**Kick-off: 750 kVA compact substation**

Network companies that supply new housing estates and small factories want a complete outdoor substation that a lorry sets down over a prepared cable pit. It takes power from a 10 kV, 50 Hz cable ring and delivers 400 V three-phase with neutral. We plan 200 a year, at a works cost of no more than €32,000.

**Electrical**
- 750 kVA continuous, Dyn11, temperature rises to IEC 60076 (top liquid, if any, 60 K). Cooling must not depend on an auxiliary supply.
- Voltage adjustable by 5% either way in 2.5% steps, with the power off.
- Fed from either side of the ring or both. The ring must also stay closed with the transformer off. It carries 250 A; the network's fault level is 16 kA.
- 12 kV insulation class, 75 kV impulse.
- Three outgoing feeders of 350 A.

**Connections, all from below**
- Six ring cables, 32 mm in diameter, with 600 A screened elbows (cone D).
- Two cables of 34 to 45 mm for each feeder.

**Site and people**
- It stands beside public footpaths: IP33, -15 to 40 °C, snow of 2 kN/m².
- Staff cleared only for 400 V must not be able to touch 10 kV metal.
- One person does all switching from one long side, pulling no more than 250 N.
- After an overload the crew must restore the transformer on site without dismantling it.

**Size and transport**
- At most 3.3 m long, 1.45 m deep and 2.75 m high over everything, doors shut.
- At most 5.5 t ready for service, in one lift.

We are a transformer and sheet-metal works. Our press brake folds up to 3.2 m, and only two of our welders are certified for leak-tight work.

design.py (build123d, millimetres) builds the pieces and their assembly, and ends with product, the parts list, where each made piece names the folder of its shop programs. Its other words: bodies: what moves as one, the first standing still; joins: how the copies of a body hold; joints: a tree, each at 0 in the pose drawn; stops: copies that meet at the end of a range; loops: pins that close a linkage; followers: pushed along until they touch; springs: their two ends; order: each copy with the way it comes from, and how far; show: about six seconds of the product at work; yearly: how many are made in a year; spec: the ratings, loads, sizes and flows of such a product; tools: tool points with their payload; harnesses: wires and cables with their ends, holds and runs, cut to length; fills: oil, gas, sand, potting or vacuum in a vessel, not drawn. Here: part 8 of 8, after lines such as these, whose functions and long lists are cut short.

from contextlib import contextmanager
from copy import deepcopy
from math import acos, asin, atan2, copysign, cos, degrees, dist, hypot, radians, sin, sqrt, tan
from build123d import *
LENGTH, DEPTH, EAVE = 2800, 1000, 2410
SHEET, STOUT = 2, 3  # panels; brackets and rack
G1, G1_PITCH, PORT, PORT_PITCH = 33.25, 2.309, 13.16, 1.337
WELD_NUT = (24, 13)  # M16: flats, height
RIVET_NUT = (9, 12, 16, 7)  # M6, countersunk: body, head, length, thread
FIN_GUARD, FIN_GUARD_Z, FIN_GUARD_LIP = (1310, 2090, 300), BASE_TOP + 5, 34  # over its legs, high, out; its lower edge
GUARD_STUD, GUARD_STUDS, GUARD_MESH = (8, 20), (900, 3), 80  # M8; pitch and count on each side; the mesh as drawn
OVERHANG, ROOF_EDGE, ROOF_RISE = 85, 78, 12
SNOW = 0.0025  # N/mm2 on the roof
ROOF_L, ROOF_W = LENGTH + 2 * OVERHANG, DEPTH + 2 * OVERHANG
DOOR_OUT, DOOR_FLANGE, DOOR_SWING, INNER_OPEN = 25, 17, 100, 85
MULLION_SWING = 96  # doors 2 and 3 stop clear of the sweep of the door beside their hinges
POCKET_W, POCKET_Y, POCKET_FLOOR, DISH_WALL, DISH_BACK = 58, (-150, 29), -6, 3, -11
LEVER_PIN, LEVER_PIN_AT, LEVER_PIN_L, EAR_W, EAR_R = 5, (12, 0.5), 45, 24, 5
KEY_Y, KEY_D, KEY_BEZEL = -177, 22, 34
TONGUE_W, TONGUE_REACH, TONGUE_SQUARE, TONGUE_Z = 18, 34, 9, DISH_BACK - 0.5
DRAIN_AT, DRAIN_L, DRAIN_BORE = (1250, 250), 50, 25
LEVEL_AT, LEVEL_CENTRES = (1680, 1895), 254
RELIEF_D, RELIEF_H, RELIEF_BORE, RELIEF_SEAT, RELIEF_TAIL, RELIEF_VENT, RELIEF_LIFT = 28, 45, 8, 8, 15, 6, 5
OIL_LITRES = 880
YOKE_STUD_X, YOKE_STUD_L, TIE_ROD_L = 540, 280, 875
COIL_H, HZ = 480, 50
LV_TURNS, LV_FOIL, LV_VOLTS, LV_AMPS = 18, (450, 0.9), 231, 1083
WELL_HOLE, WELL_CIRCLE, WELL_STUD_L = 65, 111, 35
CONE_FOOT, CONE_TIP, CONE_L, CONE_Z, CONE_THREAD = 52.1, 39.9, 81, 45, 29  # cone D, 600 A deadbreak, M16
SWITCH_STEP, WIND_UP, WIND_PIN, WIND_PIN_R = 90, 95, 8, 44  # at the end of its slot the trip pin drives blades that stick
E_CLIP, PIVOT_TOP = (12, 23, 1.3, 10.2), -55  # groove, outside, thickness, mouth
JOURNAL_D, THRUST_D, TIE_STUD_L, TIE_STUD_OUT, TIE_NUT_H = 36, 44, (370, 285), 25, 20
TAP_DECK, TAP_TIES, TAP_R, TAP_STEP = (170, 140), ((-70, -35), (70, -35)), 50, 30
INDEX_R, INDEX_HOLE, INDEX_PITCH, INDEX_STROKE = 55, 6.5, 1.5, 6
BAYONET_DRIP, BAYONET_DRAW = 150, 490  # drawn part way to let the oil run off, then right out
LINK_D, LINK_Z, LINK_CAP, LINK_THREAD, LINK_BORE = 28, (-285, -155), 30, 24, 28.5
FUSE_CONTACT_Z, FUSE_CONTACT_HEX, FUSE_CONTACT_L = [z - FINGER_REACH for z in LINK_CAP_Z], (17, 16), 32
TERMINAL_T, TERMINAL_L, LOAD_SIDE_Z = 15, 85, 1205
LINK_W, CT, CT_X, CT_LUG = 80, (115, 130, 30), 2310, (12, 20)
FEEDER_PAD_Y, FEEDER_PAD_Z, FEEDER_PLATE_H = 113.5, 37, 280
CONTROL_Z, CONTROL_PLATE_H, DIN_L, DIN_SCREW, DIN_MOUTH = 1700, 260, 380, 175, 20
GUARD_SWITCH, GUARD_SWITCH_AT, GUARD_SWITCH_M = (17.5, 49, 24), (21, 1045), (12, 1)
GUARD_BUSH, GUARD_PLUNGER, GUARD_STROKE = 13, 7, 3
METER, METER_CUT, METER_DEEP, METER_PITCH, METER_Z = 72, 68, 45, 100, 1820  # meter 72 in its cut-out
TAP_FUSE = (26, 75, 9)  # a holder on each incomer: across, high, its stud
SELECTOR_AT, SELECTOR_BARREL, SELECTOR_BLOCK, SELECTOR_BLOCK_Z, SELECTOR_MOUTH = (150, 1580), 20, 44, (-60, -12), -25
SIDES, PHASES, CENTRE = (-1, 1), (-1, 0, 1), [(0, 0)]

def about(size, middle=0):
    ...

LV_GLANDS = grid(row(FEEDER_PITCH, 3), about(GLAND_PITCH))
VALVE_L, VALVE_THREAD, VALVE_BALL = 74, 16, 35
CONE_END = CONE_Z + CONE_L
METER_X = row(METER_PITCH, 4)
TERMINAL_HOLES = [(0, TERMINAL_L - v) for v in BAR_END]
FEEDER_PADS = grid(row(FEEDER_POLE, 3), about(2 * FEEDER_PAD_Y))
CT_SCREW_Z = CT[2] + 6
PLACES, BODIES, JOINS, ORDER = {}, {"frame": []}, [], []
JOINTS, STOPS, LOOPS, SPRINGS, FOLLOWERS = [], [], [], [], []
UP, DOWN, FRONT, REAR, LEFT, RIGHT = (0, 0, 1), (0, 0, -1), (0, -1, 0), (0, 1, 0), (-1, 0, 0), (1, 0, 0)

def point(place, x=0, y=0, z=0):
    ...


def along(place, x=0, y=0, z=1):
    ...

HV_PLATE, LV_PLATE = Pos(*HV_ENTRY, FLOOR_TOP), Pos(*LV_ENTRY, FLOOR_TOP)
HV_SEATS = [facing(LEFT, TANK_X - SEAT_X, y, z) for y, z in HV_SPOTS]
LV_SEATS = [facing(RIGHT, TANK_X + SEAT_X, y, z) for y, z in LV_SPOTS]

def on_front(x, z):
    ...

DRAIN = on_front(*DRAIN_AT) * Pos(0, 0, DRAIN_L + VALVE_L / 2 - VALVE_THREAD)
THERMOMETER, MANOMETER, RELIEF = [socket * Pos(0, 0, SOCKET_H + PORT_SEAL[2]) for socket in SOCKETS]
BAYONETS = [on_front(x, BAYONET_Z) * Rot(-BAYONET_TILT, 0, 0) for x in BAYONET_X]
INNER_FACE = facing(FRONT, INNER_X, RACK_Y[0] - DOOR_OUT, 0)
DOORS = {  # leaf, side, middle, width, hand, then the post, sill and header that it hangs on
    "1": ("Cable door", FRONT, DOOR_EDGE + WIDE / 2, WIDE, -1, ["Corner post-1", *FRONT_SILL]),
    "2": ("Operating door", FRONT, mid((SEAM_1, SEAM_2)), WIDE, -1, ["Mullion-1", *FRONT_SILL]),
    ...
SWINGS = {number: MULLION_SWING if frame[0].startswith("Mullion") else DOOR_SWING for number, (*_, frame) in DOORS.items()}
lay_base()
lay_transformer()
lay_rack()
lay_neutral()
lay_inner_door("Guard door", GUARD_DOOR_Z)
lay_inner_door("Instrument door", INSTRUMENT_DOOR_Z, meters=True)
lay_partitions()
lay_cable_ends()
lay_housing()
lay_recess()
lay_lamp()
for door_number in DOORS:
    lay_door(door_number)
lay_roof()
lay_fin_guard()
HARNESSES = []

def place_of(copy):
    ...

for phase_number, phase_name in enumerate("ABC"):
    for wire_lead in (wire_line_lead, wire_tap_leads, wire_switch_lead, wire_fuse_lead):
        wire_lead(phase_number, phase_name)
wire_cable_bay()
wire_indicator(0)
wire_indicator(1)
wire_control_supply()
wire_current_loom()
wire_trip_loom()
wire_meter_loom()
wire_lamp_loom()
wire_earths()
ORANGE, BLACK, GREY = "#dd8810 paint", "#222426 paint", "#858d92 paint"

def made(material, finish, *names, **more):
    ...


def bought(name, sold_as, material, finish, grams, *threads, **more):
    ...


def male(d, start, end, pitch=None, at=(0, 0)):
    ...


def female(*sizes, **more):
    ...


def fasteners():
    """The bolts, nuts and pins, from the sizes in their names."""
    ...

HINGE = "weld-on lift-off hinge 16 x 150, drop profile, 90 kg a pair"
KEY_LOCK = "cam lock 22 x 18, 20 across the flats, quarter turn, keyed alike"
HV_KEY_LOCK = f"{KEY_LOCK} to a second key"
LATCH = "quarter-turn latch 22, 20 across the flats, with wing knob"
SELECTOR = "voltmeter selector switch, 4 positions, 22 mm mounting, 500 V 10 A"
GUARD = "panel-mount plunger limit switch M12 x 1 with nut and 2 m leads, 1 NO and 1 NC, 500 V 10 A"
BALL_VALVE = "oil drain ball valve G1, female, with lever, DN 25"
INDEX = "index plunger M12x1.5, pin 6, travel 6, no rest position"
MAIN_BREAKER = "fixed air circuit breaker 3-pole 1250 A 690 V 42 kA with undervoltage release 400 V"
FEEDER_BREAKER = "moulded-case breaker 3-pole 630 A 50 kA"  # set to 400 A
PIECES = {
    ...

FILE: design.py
    **made("aluminium 6061-T6", "#c0281e paint", "Tap handle"),
    **made("aluminium A356", "#c0281e paint", "Switch handle", "Fuse grip"),
    **made("spring steel", "blackened steel", "Switch spring", "Detent spring", "Blade spring", "Bridge spring"),
    **made("G10 laminate", "#a9b46a plastic", "Switch deck", "Switch end plate", "Thrust collar", "Blade spacer", "Tap deck", "Tap arm", "Fuse board"),
    **made("pultruded GRP", "#d8cf9a plastic", "Tap rod"),
    **made("filament-wound GRP", "#d8cf9a plastic", "Deck spacer", "Front spacer", "Lead spacer", "Front sleeve", "Phase sleeve", "Rear sleeve",
           "Rotor shaft", "Fuse holder"),
    **made("pultruded GRP", "#d8cf9a plastic", "Fuse carrier"),
    **made("brass C360", "silver", "Fuse contact", threads=[male(8, FUSE_CONTACT_HEX[1], FUSE_CONTACT_L)]),
    **made("phosphor bronze", "silver", "Fuse clip", "Contact finger", flexible=True),
    **made("stainless spring steel 301", "stainless steel", "Fuse bail", flexible=True),

    # LV rack
    **made("steel DC01", "#c9ccc8 paint", "Left rack side", "Right rack side", "Breaker shelf", "Instrument door", "Guard door"),
    **made("mild steel S235", "#c9ccc8 paint", "Feeder plate", "Control plate", "Rack foot", "Tie rail", "Tie arm", "Shroud rail"),
    **made("PC V0", "clear", "Rear barrier", "Front shroud"),
    **made("copper ETP", "tin", "LV spade", "Earth bar", "Earth link", "Rack link", "Neutral bar", "Neutral dropper",
           *(f"{bar} {phase}" for bar in ("Dropper", "Busbar", "Tail") for phase in "ABC")),
    **made("laminated busbar copper", "tin", "Incomer A", "Incomer B", "Incomer C"),
    # bought units
    **bought("Hinge pin", HINGE, "mild steel S235", ORANGE, 155),
    **bought("Hinge barrel", HINGE, "mild steel S235", ORANGE, 105),
    **bought("Key cylinder", KEY_LOCK, "brass", "chrome", 45, male(KEY_D, 0, DISH_BACK, 1.5)),
    **bought("Key plug", KEY_LOCK, "brass", "chrome", 30, female(5, TONGUE_Z - STOUT, TONGUE_Z + 9)),
    **bought("HV key cylinder", HV_KEY_LOCK, "brass", "chrome", 45, male(KEY_D, 0, DISH_BACK, 1.5)),
    **bought("HV key plug", HV_KEY_LOCK, "brass", "chrome", 30, female(5, TONGUE_Z - STOUT, TONGUE_Z + 9)),
    **bought("Latch body", LATCH, "zinc", "chrome", 50, male(KEY_D, 0, -20, 1.5)),
    **bought("Latch knob", LATCH, "zinc", "black paint", 70, female(5, -DOOR_OUT - 2 * STOUT, 9 - DOOR_OUT - STOUT)),
    **bought("Lock nut", "panel nut M22 x 1.5", "brass", "nickel", 10, female(KEY_D, 0, 5, 1.5)),
    **bought("Insect screen", "framed stainless insect mesh 640 x 460, 2 mm", "stainless steel 304", ORANGE, 700),
    **bought("Fin guard", "framed guard of galvanised steel mesh, 1378 x 2090 x 300, openings 8, wire 2", "mild steel S235", "zinc steel", 32000),
    **bought("Grommet", "push-in sealing grommet, hole 40, cable 32", "rubber", "black rubber", 6.9, flexible=True),
    **bought("Cable gland", "nylon gland M63 x 1.5 with a sealing blank, for cable of 34 to 45 mm", "PA6", "light grey", 143, male(63, 0, -15, 1.5)),
    **bought("Gland nut", "gland locknut M63 x 1.5", "PA6", "light grey", 21, female(63, 0, 10, 1.5)),
    **bought("Cable elbow", "screened deadbreak elbow 15 kV 600 A with test point", "rubber EPDM", "black rubber", 2200, male(16, CONE_END, CONE_END - 25)),
    **bought("Live line indicator", "capacitive live-line indicator 72 x 72, 10 kV", "PC V0", "black plastic", 120),
    **bought("Thermometer", "dial thermometer 100, 0 to 120 C, G1/4", "stainless steel 304", "stainless steel", 380, male(PORT, 0, -12, PORT_PITCH)),
    **bought("Pressure gauge", "pressure-vacuum gauge 80, -0.7 to 0.7 bar, G1/4", "stainless steel 304", "stainless steel", 260,
             male(PORT, 0, -12, PORT_PITCH)),
    **bought("Oil level gauge", "oil level gauge 254 mm centres, M12", "aluminium and clear pa6", "black", 238,
             *(male(12, 0, -21, at=(0, y)) for y in about(LEVEL_CENTRES))),
    **bought("Drain valve", BALL_VALVE, "brass", "nickel", 420, *(female(G1, s * VALVE_L / 2, s * (VALVE_L / 2 - VALVE_THREAD), G1_PITCH) for s in SIDES)),
    **bought("Drain lever", BALL_VALVE, "steel", "red", 120),
    **bought("Screw plug", "screw plug G1 with captive nitrile seal, hexagon socket 17", "mild steel S235", "zinc steel", 140, male(G1, 0, -VALVE_THREAD, G1_PITCH)),
    **bought("Port seal", "bonded seal G 1/4, 13.74 x 20.57 x 2.03, nitrile, 400 bar", "zinc steel", "zinc steel", 2.2),
    **bought("Pull ring", "split ring 30, stainless", "stainless steel 304", "stainless steel", 2.4),
    **bought("Index body", INDEX, "zinc steel", "zinc steel", 16, male(12, -1, -20, INDEX_PITCH)),
    **bought("Index plunger", INDEX, "steel pin, blackened, with a pa6 knob", "black", 16),
    **bought("Fuse link", "bayonet expulsion fuse cartridge 15.5 kV 65 A", "glass epoxy with brass caps", "brass", 190,
             female(12, LINK_Z[1], LINK_Z[1] - LINK_THREAD - 2)),
    **bought("Backup fuse", "oil-tight current-limiting fuse 12 kV 100 A 40 kA, 292 mm", "porcelain with copper caps", "white", 1600),
    **bought("Main breaker", MAIN_BREAKER, "BMC", "dark grey plastic", 16000),
    **bought("Main terminal", MAIN_BREAKER, "silver-plated copper", "silver", 540, *(female(12, 0, TERMINAL_T, at=at) for at in TERMINAL_HOLES)),
    **bought("Feeder breaker", FEEDER_BREAKER, "BMC", "dark grey plastic", 3513.4),
    **bought("Feeder pads", FEEDER_BREAKER, "silver-plated copper", "silver", 161.2,
             *(female(10, FEEDER_PAD_Z, FEEDER_PAD_Z - 4, at=at) for at in FEEDER_PADS)),
    **bought("Current transformer", "current transformer 1200/5, 10 VA, window 80.5 x 10.5", "PC V0 with iron and copper", "black plastic", 750,
             *({**female(5, 0, 0), "from": [0, s * CT_LUG[0], CT_SCREW_Z], "to": [0, s * CT_LUG[1], CT_SCREW_Z]} for s in SIDES)),
    **bought("Bus insulator", "hexagon stand-off insulator 50 high, M10, 1.5 kV, 7500 N", "BMC with brass inserts", "red plastic", 154.7,
             female(10, 0, 17.5), female(10, 50, 32.5)),
    **bought("DIN rail", f"DIN rail 35 x 7.5, {DIN_L} long", "galvanised steel", "zinc steel", 160),
    **bought("Control breaker", "circuit breaker 3-pole C10 400 V 25 kA", "PA6-GF30 V0", "light grey plastic", 203.7),
    **bought("Lamp breaker", "circuit breaker 1-pole and neutral B6 230 V 25 kA", "PA6-GF30 V0", "light grey plastic", 140),
    **bought("Tap fuse", "bar-mounted fuse holder with M6 stud and link 14 x 51 gG 40 A 500 V 120 kA", "PA6-GF30 V0 with brass", "black plastic", 70,
             male(6, 0, -TAP_FUSE[2])),
    **bought("Bay lamp", "LED enclosure lamp 230 V 5 W, 400 lm, double insulated, screw fixing", "PC V0", "white plastic", 200),
    **bought("Phase relay", "phase-loss relay 3 x 400 V 2 W", "PA6-GF30 V0", "light grey plastic", 130),
    **bought("Surge protector", "surge arrester type 2, 3-pole, 400 V 40 kA, with its own fuses", "PA6-GF30 V0", "light grey plastic", 280),
    **bought("Rail terminal", "test terminal block 4 mm2 32 A for a 35 mm rail", "PA6-GF30 V0", "light grey plastic", 8.7),
    **bought("Rail end clip", "end clip for a 35 mm rail, 9.5 wide", "PA6", "grey plastic", 7),
    **bought("Ammeter", "panel ammeter 72 x 72, 1200/5 A", "PC V0", "black plastic", 115.9),
    **bought("Voltmeter", "panel voltmeter 72 x 72, 500 V", "PC V0", "black plastic", 115.9),
    **bought("Guard switch", GUARD, "PBT-GF30 V0", "black plastic", 60, male(GUARD_SWITCH_M[0], -STOUT, GUARD_BUSH, GUARD_SWITCH_M[1])),
    **bought("Guard plunger", GUARD, "stainless steel 303", "stainless steel", 6),
    **bought("Switch nut", GUARD, "brass", "nickel", 1.5, female(GUARD_SWITCH_M[0], 0, 3, GUARD_SWITCH_M[1])),
    **bought("Selector switch", SELECTOR, "PA6", "grey plastic", 20, male(KEY_D, 0, -10, 1.5)),
    **bought("Selector block", SELECTOR, "PA6-GF30 V0", "grey plastic", 90),
    **bought("Selector knob", SELECTOR, "PA6", "black plastic", 8),
    **bought("Tie mount", "cable tie mount 28 x 28, self-adhesive", "PA6", "white plastic", 2),
    **bought("Door buffer", "rubber buffer 16 x 23, self-adhesive", "rubber", "black rubber", 5),
    # bought fasteners
    **bought("Shoulder screw", "shoulder screw 8 x 6, M6 with locking patch, zinc plated", "steel, class 8.8", "zinc steel", 7, male(6, 0, -9)),
    **fasteners(),
    **bought("Weld nut M16", "hexagon weld nut DIN 929 M16", "mild steel S235", "bare steel", 30, female(16, 0, WELD_NUT[1])),
    **bought("Rivet nut", "blind rivet nut M6, countersunk, knurled, sheet 1.5 to 4.5, steel", "zinc steel", "zinc steel", 4,
             female(6, RIVET_NUT[3] - RIVET_NUT[2], -RIVET_NUT[2])),
    **bought("Earth stud", "earthing weld stud M6 x 16, copper plated", "mild steel S235", "copper plated steel", 3, male(6, 1, 16)),
    **bought("Weld stud M10", f"weld stud M10 x {WELL_STUD_L}, ISO 13918 PD, steel 4.8", "mild steel S235", "bare steel", 19, male(10, 5, WELL_STUD_L)),
    **bought("Guard stud", f"weld stud M8 x {GUARD_STUD[1]}, ISO 13918 PT, stainless A2-50", "stainless steel 304", "stainless steel", 7, male(8, 1, GUARD_STUD[1])),
    **bought("Long tie stud", f"glass-epoxy threaded rod M10 x {TIE_STUD_L[0]}", "pultruded GRP", "#d8cf9a plastic", 48, male(10, 0, -TIE_STUD_L[0])),
    **bought("Short tie stud", f"glass-epoxy threaded rod M10 x {TIE_STUD_L[1]}", "pultruded GRP", "#d8cf9a plastic", 36, male(10, 0, -TIE_STUD_L[1])),
    **bought("Tie nut", f"glass-epoxy nut M10, {TIE_NUT_H} high", "G10 laminate", "#d8cf9a plastic", 7, female(10, 0, TIE_NUT_H)),
    "Yoke stud": {"bought": f"ROD M16x{YOKE_STUD_L}"},
    "Tie rod": {"bought": f"ROD M16x{TIE_ROD_L}"},
    "Lever pin": {"bought": f"ISO2338 {LEVER_PIN}x{LEVER_PIN_L}", "finish": "stainless steel"},
    "Pawl clip": {"bought": f"DIN6799 {E_CLIP[0]}"},
    "Clinch nut": {"bought": "CLINCH M6"},
    "Contact screw": {"bought": "ISO7380 M6x12", "finish": "stainless steel"},
    "CT screw": {"bought": "ISO4026 M5x20"},
    "Breaker screw": {"bought": "ISO4762 M5x120"},
    "Cap screw": {"bought": "ISO7380 M8x16", "finish": "stainless steel"},
    "O-ring": {"bought": "ORING 16x2.5"},
}
LOCKED = [number for number, door in DOORS.items() if door[0] != "LV passive door"]


def mate(copy, name, place):
    return [copy, name, point(place), along(place)]


product = {
    "name": "Compact substation 750 kVA, 10 / 0.4 kV",
    "yearly": 200,
    "pieces": PIECES,
    "bodies": BODIES,
    "joins": JOINS,
    "joints": JOINTS,
    "stops": STOPS,
    "loops": LOOPS,
    "followers": FOLLOWERS,
    "springs": SPRINGS,
    "harnesses": HARNESSES,
    "order": ORDER,
    "fills": [{"in": "Tank shell-1", "of": "mineral oil", "litres": OIL_LITRES}],
    "show": [
        {"move": {f"handle {number}": 90 for number in LOCKED}, "seconds": 0.8},
        {"move": {f"door {number}": SWINGS[number] for number in LOCKED}, "seconds": 1.5},
        {"light": True, "seconds": 0.2},
        {"move": {"door 3": MULLION_SWING, "switch handle": WIND_UP, "tap lock": INDEX_STROKE, "instrument door latch": 90, "guard door latch": 90}, "seconds": 1.5},
        {"move": {"load switch": SWITCH_STEP, "switch handle": 0}, "seconds": 0.2},
        {"move": {"instrument door": INNER_OPEN, "guard door": INNER_OPEN, "tap changer": TAP_STEP,
                  **{f"fuse {phase} turn": 90 for phase in "ABC"}}, "seconds": 1.2},
        {"move": {f"fuse {phase} draw": BAYONET_DRIP for phase in "ABC"}, "seconds": 0.8},
    ],
    "spec": {
        "size": [ROOF_L, OVERHANG + DEPTH + FIN_GUARD[2], EAVE + ROOF_EDGE + ROOF_RISE],  # the fins' guard stands out behind the eave
        "grams": 4_000_000,
        "volts": 400, "amps": LV_AMPS, "ka": 24, "hz": HZ,  # the LV side; the HV side is 10 kV, 43.3 A, 16 kA
        "bil_kv": 75, "watts_lost": 8200, "cooling": "ONAN", "ip": "IP33",
        "swap": {"pull": along(BAYONETS[0]), "grip": "Fuse grip-1", "release": "quarter turn", "live": False, "tools": True},
        "loads": [{"in": "Tank shell-1", "bar": 0.5}, {"on": "Roof skin-1", "newtons": SNOW * ROOF_L * ROOF_W, "way": list(DOWN)}],
        "flows": [
            {"of": "oil", "bar": 0.65, "in": point(on_front(*DRAIN_AT)), "out": point(DRAIN, z=VALVE_L / 2 - VALVE_THREAD - 1),
             "open": {"drain": 90}, "shut": {"drain": 0}, "bore": 20},
            {"of": "air", "bar": 0.5, "in": point(RELIEF, z=1 - RELIEF_TAIL), "out": point(RELIEF, 0, 1 - RELIEF_D / 2, RELIEF_SEAT + RELIEF_LIFT),
             "open": {"relief": RELIEF_LIFT}, "shut": {"relief": 0}, "bore": 4},
        ],
        "mates": [
            mate("HV bushing-1", "cone D", HV_SEATS[0] * Pos(0, 0, CONE_Z)),
            mate("HV bushing plate-1", "bushing well", HV_SEATS[0]),
            mate("LV bushing plate-1", "bushing well", LV_SEATS[0]),
            ["LV spade-1", "NEMA pad 4"],
            ["Run A-1", "bar end 50"],
            ["Current transformer-1", "CT window 80"],
            ["Backup fuse-1", "HV fuse 292"],
            mate("Fuse clip-1", "HV clips 292", place_of("Backup fuse-1") * Rot(0, 90, 0)),
            ["DIN rail-1", "DIN rail"],
            ["Control breaker-1", "DIN foot"],
            mate("Instrument door-1", "cutout 72", INNER_FACE * Pos(METER_X[0], METER_Z)),
            mate("Instrument door-1", "22 mm hole", INNER_FACE * Pos(*SELECTOR_AT)),
            mate("LV gland plate-1", "gland hole M63", LV_PLATE * Pos(*LV_GLANDS[0], STOUT)),
        ],
    },
}
